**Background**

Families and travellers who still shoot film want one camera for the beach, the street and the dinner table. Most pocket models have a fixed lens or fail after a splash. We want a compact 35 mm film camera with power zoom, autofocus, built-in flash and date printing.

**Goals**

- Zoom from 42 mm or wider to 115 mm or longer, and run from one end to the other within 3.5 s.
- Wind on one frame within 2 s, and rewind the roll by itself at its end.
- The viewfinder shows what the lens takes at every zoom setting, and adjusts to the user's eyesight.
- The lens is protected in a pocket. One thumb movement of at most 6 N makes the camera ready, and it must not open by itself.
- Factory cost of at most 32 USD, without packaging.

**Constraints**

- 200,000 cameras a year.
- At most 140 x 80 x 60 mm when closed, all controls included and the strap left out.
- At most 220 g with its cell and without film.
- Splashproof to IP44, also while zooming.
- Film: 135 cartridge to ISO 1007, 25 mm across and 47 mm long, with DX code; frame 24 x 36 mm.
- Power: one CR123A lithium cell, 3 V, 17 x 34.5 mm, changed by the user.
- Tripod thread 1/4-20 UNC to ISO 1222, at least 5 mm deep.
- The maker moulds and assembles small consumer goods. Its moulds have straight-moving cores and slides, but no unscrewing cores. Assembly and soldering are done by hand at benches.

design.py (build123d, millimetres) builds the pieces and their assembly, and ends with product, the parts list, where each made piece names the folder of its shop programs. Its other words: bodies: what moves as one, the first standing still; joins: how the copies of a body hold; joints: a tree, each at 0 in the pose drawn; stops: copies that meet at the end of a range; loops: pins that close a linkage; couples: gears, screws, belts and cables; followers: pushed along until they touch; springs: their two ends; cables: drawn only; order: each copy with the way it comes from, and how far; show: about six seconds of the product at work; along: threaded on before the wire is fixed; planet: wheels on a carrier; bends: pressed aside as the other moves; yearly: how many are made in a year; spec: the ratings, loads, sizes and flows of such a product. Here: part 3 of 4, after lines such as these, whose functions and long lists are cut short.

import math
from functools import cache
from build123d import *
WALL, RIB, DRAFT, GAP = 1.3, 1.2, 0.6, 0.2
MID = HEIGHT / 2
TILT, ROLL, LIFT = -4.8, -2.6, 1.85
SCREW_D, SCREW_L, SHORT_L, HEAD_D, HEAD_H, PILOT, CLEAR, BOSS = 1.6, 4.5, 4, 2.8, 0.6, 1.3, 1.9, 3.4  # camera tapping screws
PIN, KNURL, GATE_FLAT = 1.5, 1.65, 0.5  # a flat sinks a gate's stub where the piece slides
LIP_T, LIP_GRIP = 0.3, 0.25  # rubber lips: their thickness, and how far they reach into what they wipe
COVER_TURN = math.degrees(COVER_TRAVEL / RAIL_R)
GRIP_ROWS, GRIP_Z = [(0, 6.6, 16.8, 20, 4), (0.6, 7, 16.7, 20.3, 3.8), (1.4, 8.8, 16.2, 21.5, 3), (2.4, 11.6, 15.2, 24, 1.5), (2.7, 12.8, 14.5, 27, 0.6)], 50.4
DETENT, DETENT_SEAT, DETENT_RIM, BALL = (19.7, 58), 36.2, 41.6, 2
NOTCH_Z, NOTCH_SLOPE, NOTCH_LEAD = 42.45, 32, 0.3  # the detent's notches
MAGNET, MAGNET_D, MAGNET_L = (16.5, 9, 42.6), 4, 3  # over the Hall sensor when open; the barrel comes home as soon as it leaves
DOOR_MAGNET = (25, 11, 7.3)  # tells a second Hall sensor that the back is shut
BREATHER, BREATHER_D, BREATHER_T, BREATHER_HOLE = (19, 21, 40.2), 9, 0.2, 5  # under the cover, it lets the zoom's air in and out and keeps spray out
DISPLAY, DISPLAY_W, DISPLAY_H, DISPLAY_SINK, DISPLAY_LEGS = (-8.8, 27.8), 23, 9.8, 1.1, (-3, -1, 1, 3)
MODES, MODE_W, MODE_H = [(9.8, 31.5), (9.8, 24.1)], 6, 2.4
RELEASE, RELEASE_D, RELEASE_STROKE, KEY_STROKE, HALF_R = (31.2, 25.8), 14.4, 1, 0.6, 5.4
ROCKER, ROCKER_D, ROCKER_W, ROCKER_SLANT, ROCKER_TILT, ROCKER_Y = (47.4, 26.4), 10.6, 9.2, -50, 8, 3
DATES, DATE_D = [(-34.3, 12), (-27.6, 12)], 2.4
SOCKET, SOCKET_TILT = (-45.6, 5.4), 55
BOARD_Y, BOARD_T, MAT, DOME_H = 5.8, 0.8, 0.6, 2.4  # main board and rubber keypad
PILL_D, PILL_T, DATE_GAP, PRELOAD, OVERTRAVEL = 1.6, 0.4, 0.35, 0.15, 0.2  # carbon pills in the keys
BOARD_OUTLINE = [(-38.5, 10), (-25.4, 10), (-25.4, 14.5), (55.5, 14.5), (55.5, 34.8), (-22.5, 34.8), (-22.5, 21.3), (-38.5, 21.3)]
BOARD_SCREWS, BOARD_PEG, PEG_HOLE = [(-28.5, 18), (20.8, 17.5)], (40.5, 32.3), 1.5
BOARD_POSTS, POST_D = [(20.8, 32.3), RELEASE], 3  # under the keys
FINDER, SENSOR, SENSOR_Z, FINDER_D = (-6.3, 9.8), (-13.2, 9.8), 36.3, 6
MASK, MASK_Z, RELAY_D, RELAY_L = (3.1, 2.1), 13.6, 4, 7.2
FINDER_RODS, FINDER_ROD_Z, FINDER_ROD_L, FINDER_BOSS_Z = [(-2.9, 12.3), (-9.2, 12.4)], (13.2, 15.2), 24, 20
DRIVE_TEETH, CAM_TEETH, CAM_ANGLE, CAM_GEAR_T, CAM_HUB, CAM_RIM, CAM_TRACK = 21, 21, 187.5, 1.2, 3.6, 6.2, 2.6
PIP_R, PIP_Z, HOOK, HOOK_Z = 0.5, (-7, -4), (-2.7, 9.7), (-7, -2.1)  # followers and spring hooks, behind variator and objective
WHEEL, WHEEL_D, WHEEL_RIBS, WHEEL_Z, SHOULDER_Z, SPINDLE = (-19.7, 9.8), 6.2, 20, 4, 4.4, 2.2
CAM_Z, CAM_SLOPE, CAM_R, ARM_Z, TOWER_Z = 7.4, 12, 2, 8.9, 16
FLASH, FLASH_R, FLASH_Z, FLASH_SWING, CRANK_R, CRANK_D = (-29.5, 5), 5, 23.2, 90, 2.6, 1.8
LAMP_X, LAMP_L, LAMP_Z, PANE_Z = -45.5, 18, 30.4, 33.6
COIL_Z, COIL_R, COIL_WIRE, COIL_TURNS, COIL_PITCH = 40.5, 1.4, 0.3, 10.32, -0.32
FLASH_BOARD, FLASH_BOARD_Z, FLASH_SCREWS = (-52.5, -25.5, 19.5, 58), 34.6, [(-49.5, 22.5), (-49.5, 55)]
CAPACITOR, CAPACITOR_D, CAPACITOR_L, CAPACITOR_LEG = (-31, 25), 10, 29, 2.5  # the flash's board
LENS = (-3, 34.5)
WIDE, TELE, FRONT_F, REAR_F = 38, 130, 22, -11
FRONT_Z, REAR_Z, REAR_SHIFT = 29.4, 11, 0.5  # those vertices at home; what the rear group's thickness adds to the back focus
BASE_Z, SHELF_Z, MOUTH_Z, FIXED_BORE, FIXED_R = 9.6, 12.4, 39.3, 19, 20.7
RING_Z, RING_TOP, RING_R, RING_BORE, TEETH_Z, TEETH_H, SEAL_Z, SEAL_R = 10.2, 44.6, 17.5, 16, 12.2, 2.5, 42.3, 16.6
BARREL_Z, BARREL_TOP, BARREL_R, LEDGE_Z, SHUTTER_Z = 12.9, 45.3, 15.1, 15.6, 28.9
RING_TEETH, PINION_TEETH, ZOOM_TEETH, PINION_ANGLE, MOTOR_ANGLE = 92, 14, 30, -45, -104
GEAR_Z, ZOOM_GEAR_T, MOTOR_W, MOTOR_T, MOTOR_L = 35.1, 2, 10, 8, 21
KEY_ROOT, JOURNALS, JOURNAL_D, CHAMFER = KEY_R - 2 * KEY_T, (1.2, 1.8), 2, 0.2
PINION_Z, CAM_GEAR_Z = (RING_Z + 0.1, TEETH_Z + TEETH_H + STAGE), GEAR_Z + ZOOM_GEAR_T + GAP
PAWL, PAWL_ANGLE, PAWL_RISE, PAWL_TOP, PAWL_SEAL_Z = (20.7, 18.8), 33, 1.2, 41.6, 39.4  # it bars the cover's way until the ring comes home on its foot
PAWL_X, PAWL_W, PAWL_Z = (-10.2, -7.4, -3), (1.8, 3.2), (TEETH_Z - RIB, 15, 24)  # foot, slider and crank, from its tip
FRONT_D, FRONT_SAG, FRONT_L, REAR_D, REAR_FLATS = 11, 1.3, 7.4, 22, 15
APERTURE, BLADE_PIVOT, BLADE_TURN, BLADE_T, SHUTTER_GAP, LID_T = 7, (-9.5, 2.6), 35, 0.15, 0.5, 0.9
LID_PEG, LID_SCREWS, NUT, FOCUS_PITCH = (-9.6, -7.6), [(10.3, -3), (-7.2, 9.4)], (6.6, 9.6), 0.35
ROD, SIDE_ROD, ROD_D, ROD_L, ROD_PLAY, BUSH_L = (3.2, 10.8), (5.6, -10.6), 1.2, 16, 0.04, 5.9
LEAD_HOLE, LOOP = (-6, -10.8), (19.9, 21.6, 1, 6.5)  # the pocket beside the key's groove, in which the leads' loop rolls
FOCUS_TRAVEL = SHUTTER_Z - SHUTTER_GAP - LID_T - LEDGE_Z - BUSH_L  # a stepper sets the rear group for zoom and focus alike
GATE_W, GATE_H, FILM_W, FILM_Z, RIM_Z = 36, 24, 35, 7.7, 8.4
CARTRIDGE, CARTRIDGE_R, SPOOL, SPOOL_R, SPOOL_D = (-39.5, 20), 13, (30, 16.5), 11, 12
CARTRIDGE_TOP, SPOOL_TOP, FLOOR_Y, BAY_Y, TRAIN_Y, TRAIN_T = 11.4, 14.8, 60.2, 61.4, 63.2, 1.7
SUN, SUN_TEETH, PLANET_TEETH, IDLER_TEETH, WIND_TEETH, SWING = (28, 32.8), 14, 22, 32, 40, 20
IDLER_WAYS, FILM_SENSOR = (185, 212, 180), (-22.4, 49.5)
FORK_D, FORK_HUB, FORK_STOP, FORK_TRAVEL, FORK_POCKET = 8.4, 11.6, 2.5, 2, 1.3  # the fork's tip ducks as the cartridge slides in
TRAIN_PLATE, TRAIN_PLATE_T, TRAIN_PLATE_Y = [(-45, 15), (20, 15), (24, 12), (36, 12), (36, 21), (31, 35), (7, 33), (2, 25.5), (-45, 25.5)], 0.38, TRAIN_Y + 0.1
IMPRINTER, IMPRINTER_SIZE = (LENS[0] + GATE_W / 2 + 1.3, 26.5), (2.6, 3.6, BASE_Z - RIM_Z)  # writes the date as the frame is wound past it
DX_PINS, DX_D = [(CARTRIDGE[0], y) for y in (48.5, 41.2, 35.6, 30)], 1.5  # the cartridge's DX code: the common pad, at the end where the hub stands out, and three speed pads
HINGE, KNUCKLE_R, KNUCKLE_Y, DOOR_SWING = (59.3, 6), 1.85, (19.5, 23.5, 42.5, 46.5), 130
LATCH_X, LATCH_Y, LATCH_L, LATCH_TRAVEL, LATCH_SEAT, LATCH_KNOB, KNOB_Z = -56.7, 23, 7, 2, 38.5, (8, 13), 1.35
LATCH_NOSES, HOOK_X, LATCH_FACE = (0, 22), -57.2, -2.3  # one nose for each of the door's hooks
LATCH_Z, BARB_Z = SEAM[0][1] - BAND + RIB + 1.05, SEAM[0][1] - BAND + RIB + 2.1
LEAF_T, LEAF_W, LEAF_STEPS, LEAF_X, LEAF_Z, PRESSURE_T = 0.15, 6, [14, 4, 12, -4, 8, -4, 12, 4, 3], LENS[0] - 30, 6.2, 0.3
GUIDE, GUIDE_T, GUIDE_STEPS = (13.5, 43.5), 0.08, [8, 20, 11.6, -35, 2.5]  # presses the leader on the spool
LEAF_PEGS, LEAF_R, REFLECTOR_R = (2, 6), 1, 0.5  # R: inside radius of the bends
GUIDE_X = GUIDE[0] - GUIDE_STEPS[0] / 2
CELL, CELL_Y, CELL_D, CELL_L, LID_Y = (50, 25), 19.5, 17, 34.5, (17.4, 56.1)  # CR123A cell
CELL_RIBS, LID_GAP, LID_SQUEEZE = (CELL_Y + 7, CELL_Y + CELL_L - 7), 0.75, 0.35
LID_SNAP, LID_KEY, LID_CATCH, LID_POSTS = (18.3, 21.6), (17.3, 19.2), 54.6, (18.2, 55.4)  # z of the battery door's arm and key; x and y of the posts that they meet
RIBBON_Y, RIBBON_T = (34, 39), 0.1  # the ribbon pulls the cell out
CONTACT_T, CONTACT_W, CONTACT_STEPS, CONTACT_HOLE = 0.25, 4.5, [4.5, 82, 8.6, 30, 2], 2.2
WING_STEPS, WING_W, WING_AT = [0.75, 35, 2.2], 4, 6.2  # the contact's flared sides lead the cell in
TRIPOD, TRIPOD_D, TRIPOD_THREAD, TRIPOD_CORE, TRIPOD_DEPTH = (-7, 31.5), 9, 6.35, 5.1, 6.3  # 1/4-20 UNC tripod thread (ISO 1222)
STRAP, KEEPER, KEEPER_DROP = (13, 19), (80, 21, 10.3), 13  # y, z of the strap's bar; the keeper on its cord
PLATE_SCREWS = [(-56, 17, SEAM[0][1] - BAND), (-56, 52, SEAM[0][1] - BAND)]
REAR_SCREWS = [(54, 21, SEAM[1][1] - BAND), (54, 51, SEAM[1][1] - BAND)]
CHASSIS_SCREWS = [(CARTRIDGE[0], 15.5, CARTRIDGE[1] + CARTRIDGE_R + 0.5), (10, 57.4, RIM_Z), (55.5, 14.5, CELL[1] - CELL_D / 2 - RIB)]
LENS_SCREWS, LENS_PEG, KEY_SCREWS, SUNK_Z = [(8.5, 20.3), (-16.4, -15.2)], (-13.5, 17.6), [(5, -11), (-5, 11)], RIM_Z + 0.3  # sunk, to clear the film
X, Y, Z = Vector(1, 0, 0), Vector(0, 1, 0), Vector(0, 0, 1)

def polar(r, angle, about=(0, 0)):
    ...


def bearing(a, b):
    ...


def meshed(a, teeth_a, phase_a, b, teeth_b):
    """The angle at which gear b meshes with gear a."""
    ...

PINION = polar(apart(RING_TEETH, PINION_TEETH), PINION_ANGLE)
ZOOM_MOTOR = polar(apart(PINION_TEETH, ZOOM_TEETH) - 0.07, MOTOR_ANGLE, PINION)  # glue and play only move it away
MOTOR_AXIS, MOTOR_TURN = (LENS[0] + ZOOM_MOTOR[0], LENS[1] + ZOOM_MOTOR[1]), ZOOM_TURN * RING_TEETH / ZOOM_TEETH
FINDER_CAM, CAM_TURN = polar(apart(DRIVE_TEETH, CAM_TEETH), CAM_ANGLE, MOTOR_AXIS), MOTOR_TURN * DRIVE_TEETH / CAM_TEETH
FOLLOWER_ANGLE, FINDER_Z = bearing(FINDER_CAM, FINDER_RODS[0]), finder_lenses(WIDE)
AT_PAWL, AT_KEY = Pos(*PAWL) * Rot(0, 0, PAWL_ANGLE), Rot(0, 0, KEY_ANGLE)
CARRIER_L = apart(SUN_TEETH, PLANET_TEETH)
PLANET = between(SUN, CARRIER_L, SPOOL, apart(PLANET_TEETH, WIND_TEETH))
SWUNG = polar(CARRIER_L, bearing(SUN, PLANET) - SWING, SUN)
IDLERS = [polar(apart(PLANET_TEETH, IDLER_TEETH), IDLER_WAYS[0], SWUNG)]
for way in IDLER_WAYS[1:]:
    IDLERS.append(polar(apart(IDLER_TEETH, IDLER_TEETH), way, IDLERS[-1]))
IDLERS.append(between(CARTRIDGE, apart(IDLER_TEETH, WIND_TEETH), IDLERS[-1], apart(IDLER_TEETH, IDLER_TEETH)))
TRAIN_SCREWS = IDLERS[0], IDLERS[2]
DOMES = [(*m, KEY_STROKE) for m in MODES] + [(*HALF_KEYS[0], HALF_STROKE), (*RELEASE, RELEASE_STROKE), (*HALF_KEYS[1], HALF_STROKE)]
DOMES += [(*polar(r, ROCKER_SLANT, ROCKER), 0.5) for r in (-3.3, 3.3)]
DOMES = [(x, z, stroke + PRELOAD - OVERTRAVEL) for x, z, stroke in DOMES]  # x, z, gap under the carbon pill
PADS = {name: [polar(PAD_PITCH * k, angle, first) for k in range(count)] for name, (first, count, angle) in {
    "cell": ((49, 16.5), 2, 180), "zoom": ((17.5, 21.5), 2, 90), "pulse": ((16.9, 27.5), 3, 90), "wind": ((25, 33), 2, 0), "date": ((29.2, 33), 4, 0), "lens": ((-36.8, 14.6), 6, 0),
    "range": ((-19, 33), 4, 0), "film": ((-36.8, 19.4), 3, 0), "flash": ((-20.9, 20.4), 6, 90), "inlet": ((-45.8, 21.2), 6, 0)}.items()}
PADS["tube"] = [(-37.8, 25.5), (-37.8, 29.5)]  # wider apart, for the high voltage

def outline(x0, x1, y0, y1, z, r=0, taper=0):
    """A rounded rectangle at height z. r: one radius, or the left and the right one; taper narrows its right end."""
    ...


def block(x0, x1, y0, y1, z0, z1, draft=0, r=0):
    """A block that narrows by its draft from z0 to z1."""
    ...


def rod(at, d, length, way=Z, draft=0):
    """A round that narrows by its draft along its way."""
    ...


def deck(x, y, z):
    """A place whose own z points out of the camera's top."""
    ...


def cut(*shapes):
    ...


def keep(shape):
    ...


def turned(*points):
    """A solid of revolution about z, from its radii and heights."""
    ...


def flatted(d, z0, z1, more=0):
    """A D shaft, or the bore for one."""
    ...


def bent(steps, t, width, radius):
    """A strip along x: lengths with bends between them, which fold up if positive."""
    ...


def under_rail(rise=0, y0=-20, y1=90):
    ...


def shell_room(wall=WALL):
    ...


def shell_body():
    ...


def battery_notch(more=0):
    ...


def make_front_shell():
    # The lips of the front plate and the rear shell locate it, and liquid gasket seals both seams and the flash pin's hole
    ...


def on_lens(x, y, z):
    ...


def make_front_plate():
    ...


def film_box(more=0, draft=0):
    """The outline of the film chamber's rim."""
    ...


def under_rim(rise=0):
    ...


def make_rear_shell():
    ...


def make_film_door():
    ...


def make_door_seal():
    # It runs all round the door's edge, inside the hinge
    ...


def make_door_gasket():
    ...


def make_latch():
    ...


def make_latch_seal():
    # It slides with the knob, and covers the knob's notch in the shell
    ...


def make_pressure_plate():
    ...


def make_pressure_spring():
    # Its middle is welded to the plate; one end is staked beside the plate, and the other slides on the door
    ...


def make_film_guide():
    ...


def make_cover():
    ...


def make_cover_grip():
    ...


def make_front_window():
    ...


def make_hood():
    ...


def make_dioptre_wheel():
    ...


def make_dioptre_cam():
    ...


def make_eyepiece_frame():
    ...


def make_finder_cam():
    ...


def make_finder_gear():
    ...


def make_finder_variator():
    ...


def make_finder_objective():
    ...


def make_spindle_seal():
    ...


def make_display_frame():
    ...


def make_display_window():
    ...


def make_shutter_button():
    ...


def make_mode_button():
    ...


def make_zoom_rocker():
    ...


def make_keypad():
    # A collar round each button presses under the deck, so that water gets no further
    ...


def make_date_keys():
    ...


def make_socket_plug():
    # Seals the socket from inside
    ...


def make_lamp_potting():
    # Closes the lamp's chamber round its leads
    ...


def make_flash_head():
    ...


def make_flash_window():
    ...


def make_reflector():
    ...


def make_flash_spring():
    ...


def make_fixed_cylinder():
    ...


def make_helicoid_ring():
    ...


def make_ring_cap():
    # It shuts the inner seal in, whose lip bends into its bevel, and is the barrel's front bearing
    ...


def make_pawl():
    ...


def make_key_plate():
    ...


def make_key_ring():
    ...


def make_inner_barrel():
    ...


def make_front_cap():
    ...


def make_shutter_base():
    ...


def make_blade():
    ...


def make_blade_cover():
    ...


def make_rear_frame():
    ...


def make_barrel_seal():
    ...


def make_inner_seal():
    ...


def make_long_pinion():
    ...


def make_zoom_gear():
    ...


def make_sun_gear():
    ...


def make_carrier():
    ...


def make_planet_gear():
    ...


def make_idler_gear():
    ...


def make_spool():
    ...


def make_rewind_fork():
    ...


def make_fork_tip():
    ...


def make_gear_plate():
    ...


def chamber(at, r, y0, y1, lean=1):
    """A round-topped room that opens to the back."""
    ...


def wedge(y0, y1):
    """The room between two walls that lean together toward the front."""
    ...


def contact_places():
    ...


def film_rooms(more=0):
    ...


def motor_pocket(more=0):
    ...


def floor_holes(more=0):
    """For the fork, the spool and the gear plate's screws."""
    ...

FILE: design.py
def make_chassis():
    (lx, ly), (sx, sz), shelf, board = LENS, SUN, CELL[1] - CELL_D / 2, BOARD_Y + BOARD_T
    feet = [(place * Pos(CONTACT_HOLE, 0, 0)).position for place in contact_places()]
    with BuildPart() as chassis:
        add(film_box() & block(-40, 30, SPOOL_TOP, 70, RIM_Z, BASE_Z))  # the gate's wall
        add([chamber(CARTRIDGE, CARTRIDGE_R + RIB, CARTRIDGE_TOP, BAY_Y), chamber(SPOOL, SPOOL_R + RIB, SPOOL_TOP, BAY_Y, -1)])
        add(block(-30, 25, FLOOR_Y - 0.75, BAY_Y + 1, RIM_Z, 34, DRAFT) & block(-30, 25, 0, BAY_Y, 0, 50))  # the floor
        add(block(19, 43, SPOOL_TOP, SPOOL_TOP + 1.5, shelf - 1, 34.5) & wedge(0, SPOOL_TOP + 1.5))  # bears the main board
        add([block(38, 57.4, SPOOL_TOP, BAY_Y, shelf - RIB, shelf), block(44, 57.4, CARTRIDGE_TOP, BAY_Y, shelf - RIB, shelf)])  # the cell's shelf
        add(block(sx - MOTOR_W / 2 - 1.4, sx + MOTOR_W / 2 + 1.4, 49, BAY_Y + 1, 24, sz + MOTOR_T / 2 + RIB, DRAFT) & block(0, 50, 0, BAY_Y, 0, 50))
        cut(block(20, 37, FLOOR_Y + 0.3, 70, sz + 3, 40))
        add([block(38, CELL[0] - CELL_D / 2 - 0.05, y - 0.7, y + 0.7, shelf - 0.5, CELL[1] + 1, DRAFT) for y in CELL_RIBS])
        add([block(LID_CATCH, 57.4, y + side * 0.03, y + side * 1.5, shelf - 0.5, top, DRAFT) for y, side, top in zip(LID_POSTS, (-1, 1), (LID_KEY[1], LID_SNAP[1]))])  # hold the battery door
        add([block(CELL[0] + side * (CONTACT_W / 2 + 0.55) - 0.5, CELL[0] + side * (CONTACT_W / 2 + 0.55) + 0.5, y - 2, y + 2, shelf, shelf + 0.8) for side in (-1, 1) for _, y, _ in feet])  # keep the contacts from turning
        cut(block(42.5, 58, RIBBON_Y[0] - 0.5, RIBBON_Y[1] + 0.5, shelf - RIBBON_T, shelf))
        add([rod((x, y, FLASH_BOARD_Z), 4, 10, -Z, -DRAFT) for x, y in FLASH_SCREWS])
        add(block(CARTRIDGE[0] - 3, CARTRIDGE[0] + 3, CARTRIDGE_TOP, 18.5, 32, CHASSIS_SCREWS[0][2] + RIB))
        add(block(CARTRIDGE[0] - 2, CARTRIDGE[0] + 2, 18, DX_PINS[0][1] + 2, 32, FLASH_BOARD_Z))  # keeps light from the DX pins' holes
        cut(under_rim(), *film_rooms())
        for side in (-1, 1):  # the film lies on the inner rails, between the outer ones, which bear the pressure plate
            add(block(lx - 21.5, lx + 21, ly + side * GATE_H / 2, ly + side * (GATE_H / 2 + 1.5), FILM_Z, RIM_Z + 0.5))
            add(block(lx - 18.5, lx + 18.5, ly + side * (FILM_W / 2 + 0.1), ly + side * (FILM_W / 2 + 0.9), FILM_Z - GAP, RIM_Z + 0.5))
        add([rod(on_lens(*PINION, BASE_Z), 7.2, PINION_Z[0] - 0.1 - BASE_Z).cut(rod((lx, ly, BASE_Z), 2 * FIXED_BORE + 0.2, 2)), rod(on_lens(*LENS_PEG, BASE_Z), 1.6, 1.5)])  # spigot and peg locate the lens
        add(Pos(*LENS) * AT_PAWL * block(PAWL_X[2] + 0.05, PAWL_X[2] + 1.3, -PAWL_W[1] / 2, PAWL_W[1] / 2, BASE_Z, PAWL_Z[1] + PAWL_RISE))  # closes the pawl's pocket
        cut(block(lx - GATE_W / 2, lx + GATE_W / 2, ly - GATE_H / 2, ly + GATE_H / 2, 7, BASE_Z + 1), *[rod(on_lens(*at, BASE_Z), HEAD_D + 0.4, HEAD_H + 0.1, -Z) for at in KEY_SCREWS])
        (x, y), (w, h, _) = IMPRINTER, IMPRINTER_SIZE
        cut(block(x - w / 2 - 1, x + w / 2 + 0.03, y - h / 2 - 0.03, y + h / 2 + 0.03, RIM_Z, BASE_Z), *[rod((*at, 30), DX_D + 0.2, 6) for at in DX_PINS])
        cut(rod((lx + PINION[0], ly + PINION[1], RIM_Z + 0.6), JOURNAL_D + 0.15, 3), block(FILM_SENSOR[0] - 1.4, FILM_SENSOR[0] + 1.4, FILM_SENSOR[1] - 1.4, FILM_SENSOR[1] + 1.4, 8, 11))
        for (x, z), d in [(at, BOSS) for at in (*BOARD_SCREWS, BOARD_PEG)] + [(at, POST_D) for at in BOARD_POSTS]:
            add(rod((x, board, z), d, (CARTRIDGE_TOP if x < 0 else SPOOL_TOP) + 0.5 - board, Y, -DRAFT))
        x, z = ROCKER  # an arm reaches under the rocker
        add([block(40.6, 43, board + 2.1, SPOOL_TOP + 0.5, z - 1.6, z + 1.6), block(40.6, x + 1.6, board + 2.1, CARTRIDGE_TOP - 0.1, z - 1.6, z + 1.6), rod((x, board, z), POST_D, 2.5, Y)])
        add(rod((BOARD_PEG[0], BOARD_Y + 0.1, BOARD_PEG[1]), PEG_HOLE - GAP, 1, Y))
        cut(*[rod((x, BOARD_Y, z), PILOT, SCREW_L + 0.7, Y) for x, z in BOARD_SCREWS])
        add([rod((x, y, z + RIB), BOSS + 0.2, shelf - z - RIB - 0.5, draft=-DRAFT) for x, y, z in REAR_SCREWS] + [rod(at, BOSS + 0.2, 5.8, -Z, DRAFT) for at in feet])
        cut(*[rod(at, PILOT, SCREW_L + 0.8) for at in REAR_SCREWS], *[rod(at, PILOT, SCREW_L + 0.4, -Z) for at in feet], *[rod((*at, FLASH_BOARD_Z), PILOT, 4.3, -Z) for at in FLASH_SCREWS])
        x, y, z = CHASSIS_SCREWS[0]
        cut(rod((x, y, z - 1.5), HEAD_D + 0.6, 1.5), *[rod((x, y, z - 0.5), CLEAR, 2) for x, y, z in CHASSIS_SCREWS])
        cut(*[rod((lx + x, ly + y, SUNK_Z), d, 1, way) for x, y in LENS_SCREWS for d, way in ((CLEAR, Z), (HEAD_D + 0.4, -Z))])
        add([rod((x, BAY_Y, z), BOSS, TRAIN_Y + 0.1 - BAY_Y, Y) for x, z in IDLERS])
        cut(*floor_holes(), rod((SPOOL[0], SPOOL_TOP - 1, SPOOL[1]), 3.2, 3, Y))
        cut(motor_pocket())
        with BuildSketch(Plane.XZ.offset(-BAY_Y)):  # the carrier swings between this hollow's ends
            for end in (PLANET, SWUNG):
                SlotCenterPoint(((sx + end[0]) / 2, (sz + end[1]) / 2), end, 3)
            with Locations(polar(CARRIER_L / 2, bearing(SUN, PLANET) - SWING / 2, SUN)):
                SlotCenterToCenter(CARRIER_L + 0.6, 3, rotation=bearing(SUN, PLANET) - SWING / 2)
        extrude(amount=1.1, mode=Mode.SUBTRACT)
        cut(chamber((TRIPOD[0], 40 - TRIPOD[1]), TRIPOD_D / 2 + 0.05, 58, 63).mirror(Plane.XY.offset(20)))  # the tripod socket bears in this fork
    return chassis.part


def make_contact():
    foot, angle = CONTACT_STEPS[:2]
    x, z = polar(LEAF_R + CONTACT_T, angle - 90, (foot, LEAF_R + CONTACT_T))
    with BuildPart() as contact:
        add(bent(CONTACT_STEPS, CONTACT_T, CONTACT_W, LEAF_R))
        add([Pos(x, 0, z) * Rot(0, -angle, 0) * Pos(WING_AT, 0) * Rot(0, 0, turn) * Pos(CONTACT_W / 2 - 0.5, 0) * bent(WING_STEPS, CONTACT_T, WING_W, LEAF_R) for turn in (90, -90)])
        cut(rod((CONTACT_HOLE, 0, -1), CLEAR, 2))
    return contact.part


def make_cell_ribbon():
    with BuildPart() as ribbon:
        add(bent([6, 180, 7], RIBBON_T, RIBBON_Y[1] - RIBBON_Y[0], CELL_D / 2).moved(Rot(0, 0, 180) * Pos(-6, 0, -CELL_D / 2 - RIBBON_T)))
    return ribbon.part


def battery_opening(more):
    return (shell_body() & battery_notch(more) & under_rail(more)).cut(shell_room())


def make_battery_door():
    # Its toe goes under the shell and its arm snaps behind a post; the key keeps it from sliding off that post. A nail in the nick prises it open
    x, (y0, y1), (z0, z1), (key, arm) = CELL[0] + CELL_D / 2, LID_Y, LID_SNAP, LID_POSTS
    with BuildPart() as door:
        add(battery_opening(-LID_GAP))
        add([block(x + 0.1, x + 1.7, rib - 0.8, rib + 0.8, CELL[1] - 3, CELL[1] + 2) for rib in CELL_RIBS])
        cut(block(x + 1.85, 70, y1 - 4.4, y1 - 3.6, CELL[1] - 2.5, CELL[1] + 1.5))
        with BuildSketch(Plane.XY.offset(21)):
            Polygon((60.3, y0 + 0.6), (59.75, y0 + 0.6), (59.75, y0 - 1.4), (58.8, y0 - 1.4), (58.3, y0), (58.3, y0 + 1.8), (60.3, y0 + 1.8), align=None)
        extrude(amount=8, dir=(-0.09, 0, 1))
        with BuildSketch(Plane.XY.offset(z0)):
            Polygon((60.4, arm), (LID_CATCH + 0.05, arm), (LID_CATCH - 0.3, arm + 0.45), (LID_CATCH - 1.1, arm), (LID_CATCH - 1.1, arm - 1.15), (59.7, arm - 1.15), (60.4, arm - 1.6), align=None)
        extrude(amount=z1 - z0)
        add(block(56.3, 60.4, key, key + RIB, *LID_KEY))
    return door.part


def make_battery_seal():
    with BuildPart() as seal:
        add(battery_opening(LID_SQUEEZE))
        cut(battery_notch(-LID_GAP) & under_rail(-LID_GAP))
    return seal.part


def make_strap_cap():
    # Closes the strap's holes from inside and turns the cord round their bar
    y, z = STRAP
    with BuildPart() as cap:
        add(shell_room() & block(57.6, 70, y - 2.2, y + 2.2, z - 4.4, z + 4.4))
        cut(block(58.5, 70, y - 1.3, y + 1.3, z - 3.5, z + 3.5))
    return cap.part


def make_tripod_socket():
    with BuildPart() as socket:
        add(rod((0, 0, 0), TRIPOD_D, 1.3))
        add(block(-9, 9, -4.8, 4.8, 1.3, 2.3))  # the shell's ledge keeps this flange from turning
        add(rod((0, 0, 2.3), TRIPOD_D, 8.3, draft=DRAFT))
        cut(rod((0, 0, 0), TRIPOD_THREAD, TRIPOD_DEPTH), turned((0, 0), (TRIPOD_CORE / 2, 0), (TRIPOD_CORE / 2, TRIPOD_DEPTH + 2), (0, TRIPOD_DEPTH + 3.5)))
    return socket.part


def keeper_pocket(more=0):
    return block(-3.4 - more, 3.4 + more, -2 - more, 2 + more, 16, 3 - more, 2, 1.4)


def make_strap_keeper():
    with BuildPart() as keeper:
        add(Solid.make_loft([outline(-w, w, -h, h, z, h - 0.3) for z, w, h in ((0, 3, 2), (2, 3.8, 2.6), (8, 4.4, 3.1), (16, 4.7, 3.3))]))
        cut(keeper_pocket(), rod((0, 0, -1), 2.2, 5))
    return keeper.part


def make_main_board():
    with BuildPart() as board:
        with BuildSketch():
            Polygon(*[(x, -z) for x, z in BOARD_OUTLINE[::-1]], align=None)
            for (x, z), d in [(at, CLEAR) for at in BOARD_SCREWS] + [(BOARD_PEG, PEG_HOLE)]:
                with Locations((x, -z)):
                    Circle(d / 2, mode=Mode.SUBTRACT)
        extrude(amount=BOARD_T)
    return board.part


def make_flash_board():
    with BuildPart() as board:
        add(block(*FLASH_BOARD, 0, BOARD_T))
        with Locations(*FLASH_SCREWS):
            Hole(CLEAR / 2)
    return board.part


def make_coil(outer, length, wire):
    return make_round(outer, length, outer - 2 * wire)


# Bought parts


def make_screw(length):
    with BuildPart() as screw:
        add(turned((0, -length), (0.5, -length), (SCREW_D / 2, 0.4 - length), (SCREW_D / 2, 0), (HEAD_D / 2, 0), (HEAD_D / 2, HEAD_H - 0.2), (HEAD_D / 2 - 0.2, HEAD_H), (0, HEAD_H)))
        cut(block(-0.8, 0.8, -0.2, 0.2, 0.1, 1), block(-0.2, 0.2, -0.8, 0.8, 0.1, 1))
    return screw.part


def make_round(d, length, bore=0):
    with BuildPart() as part:
        add(rod((0, 0, 0), d, length))
        if bore:
            Hole(bore / 2)
    return part.part


def make_hinge_pin():
    with BuildPart() as pin:
        add([rod((0, 0, 0), PIN, KNUCKLE_Y[3] - KNUCKLE_Y[0]), rod((0, 0, 0), KNURL, KNUCKLE_Y[3] - KNUCKLE_Y[2])])
    return pin.part


def make_finder_pin():
    with BuildPart() as pin:
        add([rod((0, 0, 0), ROD_D, FINDER_ROD_L, -Z), rod((0, 0, 0), 2.4, 0.5)])
    return pin.part


def make_lens(d, edge, front, rear, flats=0):
    with BuildPart() as lens:
        with BuildSketch(Plane.XZ):
            with BuildLine():
                TangentArc((0, edge + front), (d / 2, edge), tangent=(1, 0))
                TangentArc((0, -rear), (d / 2, 0), tangent=(1, 0))
                Line((d / 2, 0), (d / 2, edge))
                Line((0, -rear), (0, edge + front))
            make_face()
        revolve(axis=Axis.Z)
        if flats:
            keep(block(-d, d, -flats / 2, flats / 2, -d, d))
    return lens.part


def make_gear_motor():
    with BuildPart() as motor:
        add(block(-MOTOR_W / 2, MOTOR_W / 2, -MOTOR_T / 2, MOTOR_T / 2, -MOTOR_L, 0, r=1))
        cut(rod((0, 0, -3), 2.06, 3))
    return motor.part


def make_motor_shaft():
    with BuildPart() as shaft:
        add([rod((0, 0, -3), 2, 3), flatted(2, 0, 2.8)])
    return shaft.part


def make_actuator():
    with BuildPart() as actuator:
        add(rod((0, 0, 0), 6, 7))
        cut(block(-4, 4, -1.3, 4, 0, 0.9), rod((0, 0, 0), 2.06, 4))
    return actuator.part


def make_actuator_arm():
    with BuildPart() as arm:
        add([rod((0, 0, 0.1), 2, 3.9), block(-0.6, BLADE_PIVOT[1] + 0.6, -0.6, 0.6, 0.1, 0.7), rod((BLADE_PIVOT[1], 0, 0.2), 1, RIB + SHUTTER_GAP + 0.15, -Z)])
    return arm.part


def make_display():
    with BuildPart() as display:
        add(block(-DISPLAY_W / 2, DISPLAY_W / 2, -DISPLAY_H / 2, DISPLAY_H / 2, 1.3, 3.2))
        with Locations(*[(x, 0.5 - DISPLAY_H / 2, 0.7) for x in DISPLAY_LEGS]):
            Box(0.6, 1, 1.4)
    return display.part


def make_capacitor():
    with BuildPart() as capacitor:
        add(rod((0, 0, CAPACITOR_D / 2), CAPACITOR_D, CAPACITOR_L, Y))
        for x in (-CAPACITOR_LEG, CAPACITOR_LEG):
            add([block(x - 0.3, x + 0.3, -CAPACITOR_LEG - 0.3, 0.5, 4.7, 5.3), block(x - 0.3, x + 0.3, -CAPACITOR_LEG - 0.3, 0.3 - CAPACITOR_LEG, 0, 5)])
    return capacitor.part


def make_cell():
    with BuildPart() as cell:
        add(rod((0, 0, 0), CELL_D, CELL_L - 1.2))
        fillet(cell.edges().filter_by(GeomType.CIRCLE), 0.6)
        add(rod((0, 0, 1), 5.6, CELL_L - 1))
    return cell.part


POSE = Pos(0, 0, LIFT) * Rot(0, ROLL, 0) * Rot(TILT, 0, 0)
ON_LENS = POSE * Pos(*LENS)
SPOOL_PHASE = meshed(PLANET, PLANET_TEETH, PLANET_PHASE := meshed(SUN, SUN_TEETH, 0, PLANET, PLANET_TEETH), SPOOL, WIND_TEETH)
IDLER_PHASES = [meshed(SWUNG, PLANET_TEETH, PLANET_PHASE - SWING, IDLERS[0], IDLER_TEETH)]
for a, b in zip(IDLERS, IDLERS[1:]):
    IDLER_PHASES.append(meshed(a, IDLER_TEETH, IDLER_PHASES[-1], b, IDLER_TEETH))
FORK_PHASE = meshed(IDLERS[-1], IDLER_TEETH, IDLER_PHASES[-1], CARTRIDGE, WIND_TEETH)
PINION_PHASE = meshed((0, 0), RING_TEETH, PINION_ANGLE, PINION, PINION_TEETH)
ZOOM_PHASE = meshed(PINION, PINION_TEETH, PINION_PHASE, ZOOM_MOTOR, ZOOM_TEETH)
CAM_PHASE = meshed(MOTOR_AXIS, DRIVE_TEETH, ZOOM_PHASE, FINDER_CAM, CAM_TEETH)
HOOKS = [z + dz for z, dz in zip(FINDER_Z, HOOK_Z)]
PAWL_SPRING = polar((PAWL_X[1] + PAWL_X[2]) / 2, PAWL_ANGLE, PAWL)
BALL_Z = NOTCH_Z - NOTCH_LEAD * math.tan(math.radians(NOTCH_SLOPE)) - BALL / 2 / math.cos(math.radians(NOTCH_SLOPE))

COILS = {"latch": (2, LATCH_SEAT - LATCH_Y - LATCH_L, 0.3), "detent": (2, BALL_Z - 0.7 - DETENT_SEAT, 0.3), "eyepiece": (3.4, TOWER_Z - ARM_Z - RIB, 0.3),
         "fork": (3.2, FORK_TRAVEL + FORK_POCKET, 0.2), "focus": (3.38, FOCUS_TRAVEL + BUSH_L - RIB, 0.2),
         "pawl": (1.6, PAWL_Z[1] - 0.9 - BASE_Z, 0.18), "finder": (1.5, HOOKS[1] - HOOKS[0], 0.15)}  # across, fitted length, wire
ON_KEEPER = Pos(*KEEPER) * Rot(0, 90 + KEEPER_DROP, 0) * Rot(0, 0, 90)


def top(at, y=0, turn=0):
    return POSE * deck(at[0], y, at[1]) * Rot(0, 0, turn)


def from_back(x, y, z):
    return POSE * Pos(x, y, z) * Rot(180, 0, 0)


if __name__ == "__main__":
    screw, short, pill = make_screw(SCREW_L), make_screw(SHORT_L), make_round(PILL_D, PILL_T)
    idler, mode, contact, blade, motor, shaft = make_idler_gear(), make_mode_button(), make_contact(), make_blade(), make_gear_motor(), make_motor_shaft()
    magnet, washer, guide_rod, finder_rod, dx_pin = make_round(MAGNET_D, MAGNET_L), make_spindle_seal(), make_round(ROD_D, ROD_L), make_round(ROD_D, FINDER_ROD_L), make_round(DX_D, 2.8)
    actuator, cam = ON_LENS * Pos(BLADE_PIVOT[0], -BLADE_PIVOT[1], SHUTTER_Z + RIB), POSE * Pos(*FINDER_CAM) * Rot(0, 0, FOLLOWER_ANGLE)
    assembly = Compound(children=[
        POSE * make_chassis(),  # Chassis-1
        POSE * make_front_shell(),  # Front shell-1
        POSE * make_front_plate(),  # Front plate-1
        POSE * make_rear_shell(),  # Rear shell-1
        POSE * make_film_door(),  # Film door-1
        POSE * make_door_gasket(),  # Door gasket-1
        POSE * make_door_seal(),  # Door seal-1
        POSE * Pos(LEAF_X, LENS[1], LEAF_Z) * make_pressure_spring(),  # Pressure spring-1
        POSE * Pos(*LENS, FILM_Z - GAP - PRESSURE_T) * make_pressure_plate(),  # Pressure plate-1
        POSE * Pos(GUIDE_X, GUIDE[1], LEAF_Z) * make_film_guide(),  # Film guide-1
        top(HINGE, KNUCKLE_Y[3]) * make_hinge_pin(),  # Hinge pin-1
        POSE * Pos(LATCH_X, LATCH_Y, LATCH_Z) * make_latch(),  # Latch-1
        POSE * Location(Plane((LATCH_X + LATCH_FACE, LATCH_Y + sum(LATCH_KNOB) / 2, LATCH_Z + (KNOB_Z + 3.3) / 2), x_dir=Y, z_dir=-X)) * make_latch_seal(),  # Latch seal-1
        top((LATCH_X, LATCH_Z), LATCH_SEAT) * make_coil(*COILS["latch"]),  # Latch spring-1
        POSE * make_cover(),  # Cover-1
        POSE * Pos(0, MID, GRIP_Z) * make_cover_grip(),  # Cover grip-1
        *[POSE * Pos(*at) * magnet for at in (MAGNET, DOOR_MAGNET)],  # Magnet
        POSE * Pos(*DETENT, BALL_Z) * Sphere(BALL / 2),  # Detent ball-1
        POSE * Pos(*DETENT, DETENT_SEAT) * make_coil(*COILS["detent"]),  # Detent spring-1
        POSE * Pos(0, 0, 41) * make_front_window(),  # Front window-1
        from_back(*BREATHER) * make_round(BREATHER_D, BREATHER_T),  # Breather-1
        POSE * Pos(*SENSOR, SENSOR_Z) * Box(5.5, 5, 3.5, align=(Align.CENTER, Align.CENTER, Align.MIN)),  # Range sensor-1
        POSE * Pos(0, 0, FINDER_Z[1]) * make_finder_objective(),  # Finder objective-1
        POSE * Pos(0, 0, FINDER_Z[0]) * make_finder_variator(),  # Finder variator-1
        POSE * Pos(*FINDER, MASK_Z) * make_round(RELAY_D, RELAY_L),  # Finder relay-1
        *[POSE * Pos(*at, z) * finder_rod for at, z in zip(FINDER_RODS, FINDER_ROD_Z)],  # Finder rod
        POSE * Pos(*HOOK, HOOKS[0]) * make_coil(*COILS["finder"]),  # Finder spring-1
        cam * make_finder_cam(),  # Finder cam-1
        POSE * Pos(*FINDER_CAM, CAM_GEAR_Z) * Rot(0, 0, CAM_PHASE) * make_finder_gear(),  # Finder gear-1
        cam * Pos(0, 0, CAM_GEAR_Z + CAM_GEAR_T + 0.1) * make_finder_pin(),  # Finder pin-1
        POSE * make_hood(),  # Hood-1
        POSE * Pos(*WHEEL) * make_dioptre_wheel(),  # Dioptre wheel-1
        POSE * Pos(*WHEEL) * make_dioptre_cam(),  # Dioptre cam-1
        POSE * Pos(*FINDER) * make_eyepiece_frame(),  # Eyepiece frame-1
        POSE * Pos(*FINDER, 2.6) * make_lens(4, 1.1, 0.2, 0.2),  # Eyepiece lens-1
        POSE * Pos(*FINDER, RIB) * make_round(FINDER_D, 0.5),  # Eyepiece window-1
        *[POSE * Pos(*at) * washer for at in ((*WHEEL, SHOULDER_Z + RIB), on_lens(*PAWL, PAWL_SEAL_Z - LIP_T))],  # Spindle seal
        POSE * Pos(*WHEEL, ARM_Z + RIB) * make_coil(*COILS["eyepiece"]),  # Eyepiece spring-1
        top(DISPLAY) * make_display_frame(),  # Display frame-1
        top(DISPLAY) * make_display_window(),  # Display window-1
        top(DISPLAY, BOARD_Y) * make_display(),  # Display-1
        top(RELEASE) * make_shutter_button(),  # Shutter button-1
        *[top(at) * mode for at in MODES],  # Mode button
        top(ROCKER, 0, ROCKER_SLANT) * make_zoom_rocker(),  # Zoom rocker-1
        top((0, 0), BOARD_Y) * make_keypad(),  # Keypad-1
        top((0, 0), BOARD_Y) * make_date_keys(),  # Date keys-1
        *[top((x, z), BOARD_Y - gap) * pill for x, z, gap in DOMES + [(*at, DATE_GAP) for at in DATES]],  # Carbon pill
        POSE * Pos(*SOCKET, 12.7) * make_socket_plug(),  # Socket plug-1
        POSE * make_flash_head(),  # Flash head-1
        POSE * Pos(LAMP_X, FLASH[1], PANE_Z) * make_flash_window(),  # Flash window-1
        POSE * Pos(LAMP_X, FLASH[1], LAMP_Z - 1.4) * Rot(0, 0, 90) * make_reflector(),  # Reflector-1
        POSE * Pos(LAMP_X - LAMP_L / 2 + 0.5, FLASH[1], LAMP_Z) * Rot(0, 90, 0) * make_round(2.4, LAMP_L - 1),  # Flash tube-1
        POSE * Pos(*FLASH, FLASH_Z - 1.9) * make_round(PIN, 22),  # Flash pin-1
        POSE * Pos(*FLASH, COIL_Z) * make_flash_spring(),  # Flash spring-1
        POSE * make_lamp_potting(),  # Lamp potting-1
        POSE * Pos(*polar(3, 90, FLASH), FLASH_Z - 1.4) * make_round(2, 1.1),  # Lead potting-1
        ON_LENS * make_fixed_cylinder(),  # Fixed cylinder-1
        ON_LENS * make_helicoid_ring(),  # Helicoid ring-1
        ON_LENS * make_ring_cap(),  # Ring cap-1
        ON_LENS * AT_PAWL * make_pawl(),  # Pawl-1
        ON_LENS * Pos(*PAWL_SPRING, BASE_Z) * make_coil(*COILS["pawl"]),  # Pawl spring-1
        ON_LENS * Pos(0, 0, BASE_Z) * make_key_plate(),  # Key plate-1
        ON_LENS * make_key_ring(),  # Key ring-1
        ON_LENS * make_inner_barrel(),  # Inner barrel-1
        ON_LENS * Pos(0, 0, BARREL_TOP) * make_front_cap(),  # Front cap-1
        ON_LENS * Pos(0, 0, SHUTTER_Z) * make_shutter_base(),  # Shutter base-1
        ON_LENS * Pos(0, 0, SHUTTER_Z - 0.07 - BLADE_T) * blade,  # Blade-1
        ON_LENS * Pos(0, 0, SHUTTER_Z - 0.13 - BLADE_T) * Rot(180, 0, 0) * blade,  # Blade-2
        ON_LENS * Pos(0, 0, SHUTTER_Z - SHUTTER_GAP - LID_T) * make_blade_cover(),  # Blade cover-1
        actuator * make_actuator(),  # Actuator-1
        actuator * Rot(0, 0, 90 + BLADE_TURN / 2) * make_actuator_arm(),  # Actuator arm-1
        ON_LENS * Pos(0, 0, FRONT_Z + FRONT_SAG) * make_lens(FRONT_D, FRONT_L, 0.1, FRONT_SAG),  # Front lens group-1
        ON_LENS * Pos(0, 0, LEDGE_Z) * make_rear_frame(),  # Rear frame-1
        ON_LENS * Pos(0, 0, LEDGE_Z - 3) * make_lens(REAR_D, 3, REAR_Z - LEDGE_Z, 3, REAR_FLATS),  # Rear lens group-1
        ON_LENS * Pos(*ROD, LEDGE_Z + RIB) * make_coil(*COILS["focus"]),  # Focus spring-1
        *[ON_LENS * Pos(*at, LEDGE_Z - RIB) * guide_rod for at in (ROD, SIDE_ROD)],  # Guide rod
        ON_LENS * Pos(*NUT, SHUTTER_Z + RIB) * make_round(4.5, 7, 1.66),  # Focus motor-1
        ON_LENS * Pos(*NUT, LEDGE_Z + 0.1) * make_round(1.6, 20),  # Focus screw-1
        ON_LENS * Pos(0, 0, MOUTH_Z + 0.4 - LIP_T) * make_barrel_seal(),  # Barrel seal-1
        ON_LENS * Pos(0, 0, SEAL_Z) * make_inner_seal(),  # Inner seal-1
        ON_LENS * Pos(*PINION) * Rot(0, 0, PINION_PHASE) * make_long_pinion(),  # Long pinion-1
        ON_LENS * Pos(*ZOOM_MOTOR, GEAR_Z - 0.5) * motor,  # Zoom motor-1
        ON_LENS * Pos(*ZOOM_MOTOR, GEAR_Z - 0.5) * Rot(0, 0, ZOOM_PHASE) * shaft,  # Zoom motor shaft-1
        ON_LENS * Pos(*ZOOM_MOTOR, GEAR_Z) * Rot(0, 0, ZOOM_PHASE) * make_zoom_gear(),  # Zoom gear-1
        top(SUN, FLOOR_Y + 0.1) * Rot(0, 180, 0) * motor,  # Wind motor-1
        top(SUN, FLOOR_Y + 0.1) * Rot(0, 180, 0) * shaft,  # Wind motor shaft-1
        top(SUN, TRAIN_Y) * make_sun_gear(),  # Sun gear-1
        top(SUN, TRAIN_Y - TRAIN_T - 0.15, bearing(SUN, PLANET)) * make_carrier(),  # Carrier-1
        top(PLANET, TRAIN_Y, PLANET_PHASE) * make_planet_gear(),  # Planet gear-1
        *[top(at, TRAIN_Y, phase) * idler for at, phase in zip(IDLERS, IDLER_PHASES)],  # Idler gear
        top(SPOOL, TRAIN_Y, SPOOL_PHASE) * make_spool(),  # Spool-1
        top(CARTRIDGE, TRAIN_Y, FORK_PHASE) * make_rewind_fork(),  # Rewind fork-1
        top(CARTRIDGE, TRAIN_PLATE_Y - FORK_TRAVEL, FORK_PHASE) * make_fork_tip(),  # Fork tip-1
        top(CARTRIDGE, TRAIN_PLATE_Y) * make_coil(*COILS["fork"]),  # Fork spring-1
        top((0, 0), TRAIN_PLATE_Y + TRAIN_PLATE_T) * make_gear_plate(),  # Gear plate-1
        POSE * Pos(*FILM_SENSOR, RIM_Z + 0.8) * Box(2.75, 2.75, 1.6),  # Film sensor-1
        POSE * Pos(*IMPRINTER, (RIM_Z + BASE_Z) / 2) * Box(*IMPRINTER_SIZE),  # Date imprinter-1
        *[from_back(*at, FLASH_BOARD_Z) * dx_pin for at in DX_PINS],  # DX pin
        *[POSE * place * contact for place in contact_places()],  # Contact
        top(CELL, CELL_Y + CELL_L) * make_cell(),  # Cell-1
        POSE * Pos(CELL[0], sum(RIBBON_Y) / 2, CELL[1]) * make_cell_ribbon(),  # Cell ribbon-1
        POSE * make_battery_door(),  # Battery door-1
        POSE * make_battery_seal(),  # Battery seal-1
        POSE * make_strap_cap(),  # Strap cap-1
        top(TRIPOD, 65.75) * make_tripod_socket(),  # Tripod socket-1
        POSE * ON_KEEPER * make_strap_keeper(),  # Strap keeper-1
        top((0, 0), BOARD_Y) * Rot(180, 0, 0) * make_main_board(),  # Main board-1
        POSE * Pos(0, 0, FLASH_BOARD_Z) * make_flash_board(),  # Flash board-1

        POSE * Pos(*CAPACITOR, FLASH_BOARD_Z + BOARD_T) * make_capacitor(),  # Flash capacitor-1
        *[from_back(*at) * screw for at in PLATE_SCREWS + REAR_SCREWS + CHASSIS_SCREWS],  # Screw
        *[from_back(LENS[0] + x, LENS[1] + y, z) * screw for places, z in ((LENS_SCREWS, SUNK_Z), (KEY_SCREWS, BASE_Z)) for x, y in places],  # Screw
        *[top(at, TRAIN_PLATE_Y + TRAIN_PLATE_T) * Rot(180, 0, 0) * short for at in TRAIN_SCREWS],  # Short screw
        *[from_back(*on_lens(*at, SHUTTER_Z - SHUTTER_GAP - LID_T)) * short for at in LID_SCREWS],  # Short screw
        *[top(at, BOARD_Y) * screw for at in BOARD_SCREWS],  # Screw
        *[POSE * Pos(*at, FLASH_BOARD_Z + BOARD_T) * screw for at in FLASH_SCREWS],  # Screw
        *[POSE * place * Pos(CONTACT_HOLE, 0, CONTACT_T) * screw for place in contact_places()],  # Screw
    ])


def point(*at):
    return list((POSE * Pos(*at)).position)


def way(*to):
    return list((POSE * Pos(*to)).position - POSE.position)


def made(material, finish, *names, **more):
    return {name: {"folder": name.lower().replace(" ", "_"), "material": material, "finish": finish, **more} for name in names}


def bought(name, material, finish, grams, **more):
    return {"bought": name, "material": material, "finish": finish, "grams": grams, **more}


def joint(name, kind, on, at, axis, span=None, **more):
    return {"name": name, "type": kind, "on": on, "moves": name, "at": point(*at), "axis": way(*axis), **({"range": span} if span else {}), **more}


def axle(name, at, on="body", span=None, **more):
    return joint(name, "hinge", on, (at[0], TRAIN_Y - TRAIN_T / 2, at[1]), -Y, span, **more)


def gears(follows, drive, teeth, driving, *pair):
    return {"follows": follows, "drive": drive, "ratio": -driving / teeth, "between": list(pair)}


def put(copies, to=None, travel=45, **more):
    return {"put": copies.split(", "), **({"from": way(*to), "travel": travel} if to is not None else {}), **more}


def cable(d, finish, *through):
    """Through points of the body, or of the body that is named before them."""
    named = [p if isinstance(p[0], str) else ("body", *p) for p in through]
    spots = [Vector(p[1:]) for p in named]
    ways = [(spots[min(k + 1, len(spots) - 1)] - spots[max(k - 1, 0)]).normalized() for k in range(len(spots))]
    return {"d": d, "finish": finish, "through": [[p[0], point(*p[1:]), way(*w)] for p, w in zip(named, ways)]}


def loom(d, starts, route, ends):
    """Wires that run side by side from their pads to their terminals."""
    beside = lambda p, k: (*p[:-3], p[-3] + (d + 0.1) * (k - (len(starts) - 1) / 2), *p[-2:])
    return [cable(d, "black plastic" if k % 2 else "red plastic", start, *[beside(p, k) for p in route], *end) for k, (start, end) in enumerate(zip(starts, ends))]


def main_pads(name):
    return [(x, BOARD_Y + BOARD_T, z) for x, z in PADS[name]]


def flash_pads(name):
    return [(x, y, FLASH_BOARD_Z + BOARD_T) for x, y in PADS[name]]


def by_key(x, y, z):
    return tuple((Pos(*LENS) * AT_KEY * Pos(x, y, z)).position)


def on_keeper(x, z):
    return tuple((ON_KEEPER * Pos(x, 0, z)).position)


def group(name, *steps):
    return {"group": name, "steps": list(steps)}


def screws(*numbers):
    return ", ".join(f"Screw-{n}" for n in numbers)


def copy(name):
    return name if name[-1].isdigit() else f"{name}-1"


def stop(name, at, *pair):
    return {"joint": name, "at": at, "between": [copy(piece) for piece in pair]}


CHAMPAGNE, BLACK, GREY, WHITE = "#d3ccae paint", "black plastic", "#3f3e3b plastic", "white plastic"
OPEN, FOCUS_TURN, FRAME_TURN = {"cover": COVER_TURN}, 360 * FOCUS_TRAVEL / FOCUS_PITCH, 360 * 38 / (math.pi * SPOOL_D) * WIND_TEETH / SUN_TEETH
SLOT_WAY, FOOT_Z = polar(1, 90 + BLADE_TURN / 2), CELL[1] - CELL_D / 2 + CONTACT_T
TO_LENS = [(-24.2, 9.5, 15), (-23.6, 15, 24), (-22.6, 20, 35.6), *[by_key(LOOP[1] - 0.9, LOOP[3] - 1.1, z) for z in (35.4, 32, 22)], ("key", *by_key(LOOP[0] + 0.6, 2.2, BASE_Z + 1)),
           *[("key", *at) for at in (by_key(18, 1, BASE_Z - 0.15), on_lens(-14, LEAD_HOLE[1], BASE_Z - 0.15), on_lens(LEAD_HOLE[0] - 1, LEAD_HOLE[1], BASE_Z - 0.15), on_lens(*LEAD_HOLE, BASE_Z + 0.8))],
           *[("barrel", *on_lens(x, LEAD_HOLE[1], z)) for x, z in ((LEAD_HOLE[0], LEDGE_Z), (-6.5, 21), (-6.5, 25), (LEAD_HOLE[0], SHUTTER_Z - 2), (LEAD_HOLE[0], SHUTTER_Z + 2.5))]]
PILLS = {"Keypad-1": [f"Carbon pill-{n + 1}" for n in range(len(DOMES))], "Date keys-1": [f"Carbon pill-{len(DOMES) + n + 1}" for n in range(len(DATES))]}
DX = [f"DX pin-{n + 1}" for n in range(len(DX_PINS))]
TO_FLASH = [(-33, 19, 37), (-22.5, 14.5, 33), (-22, 11, 22), (-26, 9, 20.6), (*polar(3, 90, FLASH), 21.2), (*polar(3, 90, FLASH), 23.6), ("flash", *polar(2.9, 130, FLASH), 31), ("flash", -34, 6.7, 24.6), ("flash", -37.3, 6.7, 25.5)]
product = {
    "name": "Splashproof 35 mm zoom compact camera",
    "yearly": 200000,
    "pieces": {
        **made("PC-ABS", CHAMPAGNE, "Front shell", "Front plate", "Rear shell", "Cover", "Flash head", "Battery door"),
        **made("PBT-GF30", CHAMPAGNE, "Film door", set=True),
        **made("ABS", GREY, "Hood", "Dioptre wheel", "Cover grip"),
        **made("ABS", "#5c5b59 plastic", "Zoom rocker"),
        **made("ABS", BLACK, "Display frame", "Front cap", "Ring cap", "Strap keeper", "Eyepiece frame", "Dioptre cam"),
        **made("ABS", "chrome", "Shutter button", "Mode button"),
        **made("PBT-GF30", BLACK, "Chassis", "Fixed cylinder", "Helicoid ring", "Inner barrel", "Shutter base", "Blade cover", "Rear frame", "Tripod socket"),
        **made("acetal (POM)", BLACK, "Key ring", "Latch", "Spool", "Rewind fork", "Fork tip", "Pawl", "Finder cam"),
        **made("acetal (POM)", BLACK, "Carrier", flexible=True),
        **made("acetal (POM)", WHITE, "Zoom gear", "Sun gear", "Idler gear"),
        **made("PA6", WHITE, "Planet gear", "Finder gear"),
        **made("acrylic", "clear", "Display window", "Front window"),
        **made("SAN", "clear", "Finder objective", "Finder variator"),
        **made("PC", "clear", "Flash window"),
        **made("silicone", "#3a3a3a rubber", "Keypad", "Date keys"),
        **made("rubber EPDM", "black rubber", "Barrel seal", "Inner seal", "Spindle seal", "Strap cap", "Socket plug"),
        **made("foam", "black rubber", "Latch seal"),
        **made("stainless steel 304", "blackened steel", "Pressure plate", "Key plate", "Blade"),
        **made("stainless steel 304", "stainless steel", "Gear plate"),
        **made("stainless spring steel 301", "blackened steel", "Pressure spring", "Film guide", flexible=True),
        **made("stainless spring steel 301", "nickel", "Contact", flexible=True),
        **made("aluminium 1050-H14", "aluminium", "Reflector"),
        **made("stainless steel 304", "stainless steel", "Latch spring", "Detent spring", "Eyepiece spring", "Fork spring", "Focus spring", "Pawl spring", "Finder spring"),
        **made("stainless spring steel 301", "stainless steel", "Flash spring"),
        **made("brass C360", "brass", "Long pinion"),
        **made("FR4", "green", "Main board", "Flash board"),
        **{name: bought(f"camera tapping screw 1.6 x {length}, low pan head", "steel", "blackened steel", 0.08, threads=[{"male": True, "d": SCREW_D, "pitch": -0.5, "from": [0, 0, 0], "to": [0, 0, -length]}])
           for name, length in (("Screw", SCREW_L), ("Short screw", SHORT_L))},
        # The foam strips are drawn at their free size, into what squeezes them
        "Door gasket": bought("self-adhesive light-seal foam strip 1 x 1.5, 5 kPa at a third's squeeze, cut to length", "foam", "black rubber", 0.03),
        "Door seal": bought("self-adhesive soft EPDM sponge strip 1 x 1, 20 kPa at a third's squeeze, cut to length", "foam", "black rubber", 0.07),
        **{name: bought("two-part epoxy potting", "epoxy", BLACK, 0.01) for name in ("Lamp potting", "Lead potting")},
        "Cell ribbon": bought("polyester ribbon 5 x 0.1, cut to length", "fabric", BLACK, 0.02, flexible=True),
        "Battery seal": bought("self-adhesive closed-cell foam strip 1.3 x 1.1, cut to length", "foam", "black rubber", 0.03),
        "Breather": bought("self-adhesive water-repellent mesh vent 9 x 0.2, open 5, 160 rayl, holds 4 kPa of water", "fabric", BLACK, 0.01),
        "Carbon pill": bought("conductive rubber pill 1.6 x 0.4", "silicone", "black rubber", 0.001),
        "Hinge pin": bought("knurled stainless pin 1.5 x 27", "stainless steel 304", "stainless steel", 0.38),
        "Flash pin": bought("stainless dowel pin 1.5 x 22", "stainless steel 304", "stainless steel", 0.3),
        "Guide rod": bought("stainless dowel pin 1.2 x 16", "stainless steel 304", "stainless steel", 0.14),
        "Finder rod": bought("stainless dowel pin 1.2 x 24", "stainless steel 304", "stainless steel", 0.21),
        "Finder pin": bought("headed stainless pin 1.2 x 24", "stainless steel 304", "stainless steel", 0.23),
        # The DX pins are drawn in one piece, with their plungers out
        "DX pin": bought("spring-loaded contact pin 1.5 x 2.8, stroke 0.8", "brass", "gold", 0.03),
        "Detent ball": bought("stainless ball 2", "stainless steel 420", "stainless steel", 0.03),
        "Magnet": {"bought": f"MAGNET {MAGNET_D}x{MAGNET_L}"},
        "Cell": bought("lithium cell CR123A, 3 V, 1.5 Ah", "nickel steel can with filling", "steel", 17),
        "Display": bought("segment LCD glass 23 x 10 with I2C driver, 3 V", "glass", "#7b8583 plastic", 1),
        "Range sensor": bought("range and light sensor module, I2C, 3 V", "epoxy", BLACK, 0.2),
        "Film sensor": bought("reflective photo sensor, 3 V", "epoxy", BLACK, 0.03),
        "Date imprinter": bought("seven-dot LED date imprinter module, I2C, 3 V", "epoxy", BLACK, 0.02),
        "Flash tube": bought("xenon flash tube 2.4 x 17, 330 V", "glass", "clear glass", 0.15),
        "Flash capacitor": bought("photoflash capacitor 100 uF 330 V, 10 x 29", "aluminium can with filling", BLACK, 3.5),
        # From 38 to 130 mm the front group moves 41.5 mm, and the rear group closes on it by 4.5 mm
        "Front lens group": bought(f"cemented lens group {FRONT_D} mm, f {FRONT_F} mm", "glass", "clear glass", 1.7),
        "Rear lens group": bought(f"lens group {REAR_D} mm with flats, f {REAR_F} mm", "glass", "clear glass", 1.6),
        "Finder relay": bought("erecting rod lens 4 x 7.2", "glass", "clear glass", 0.23),
        "Eyepiece window": bought("glass disc 6 x 0.5", "glass", "clear glass", 0.04),
        "Eyepiece lens": bought("singlet lens 4 mm, f 10.5 mm", "glass", "clear glass", 0.04),
        **{name: bought("micro gear motor 10 x 8 with pulse encoder, 3 V, 0.3 W, 20 rpm, 0.03 N m, output clutch slips at 0.05 N m", "steel", "zinc steel", grams) for name, grams in (("Zoom motor", 5), ("Zoom motor shaft", 0.13))},
        **{name: bought("micro gear motor 10 x 8, 3 V, 0.9 W, 120 rpm, 0.018 N m", "steel", "zinc steel", grams) for name, grams in (("Wind motor", 5), ("Wind motor shaft", 0.13))},
        **{name: bought("rotary shutter actuator 6 mm with return spring, 3 V, 0.3 W", "steel", BLACK, grams) for name, grams in (("Actuator", 0.7), ("Actuator arm", 0.1))},
        "Focus motor": bought("micro stepper motor 4.5 mm with M1.6 lead screw, 3 V, 0.3 W", "steel", "zinc steel", 0.6),
        "Focus screw": bought("micro stepper motor 4.5 mm with M1.6 lead screw, 3 V, 0.3 W", "steel", "steel", 0.3, threads=[{"male": True, "d": 1.6, "pitch": FOCUS_PITCH, "from": [0, 0, 0], "to": [0, 0, 16]}]),
    },
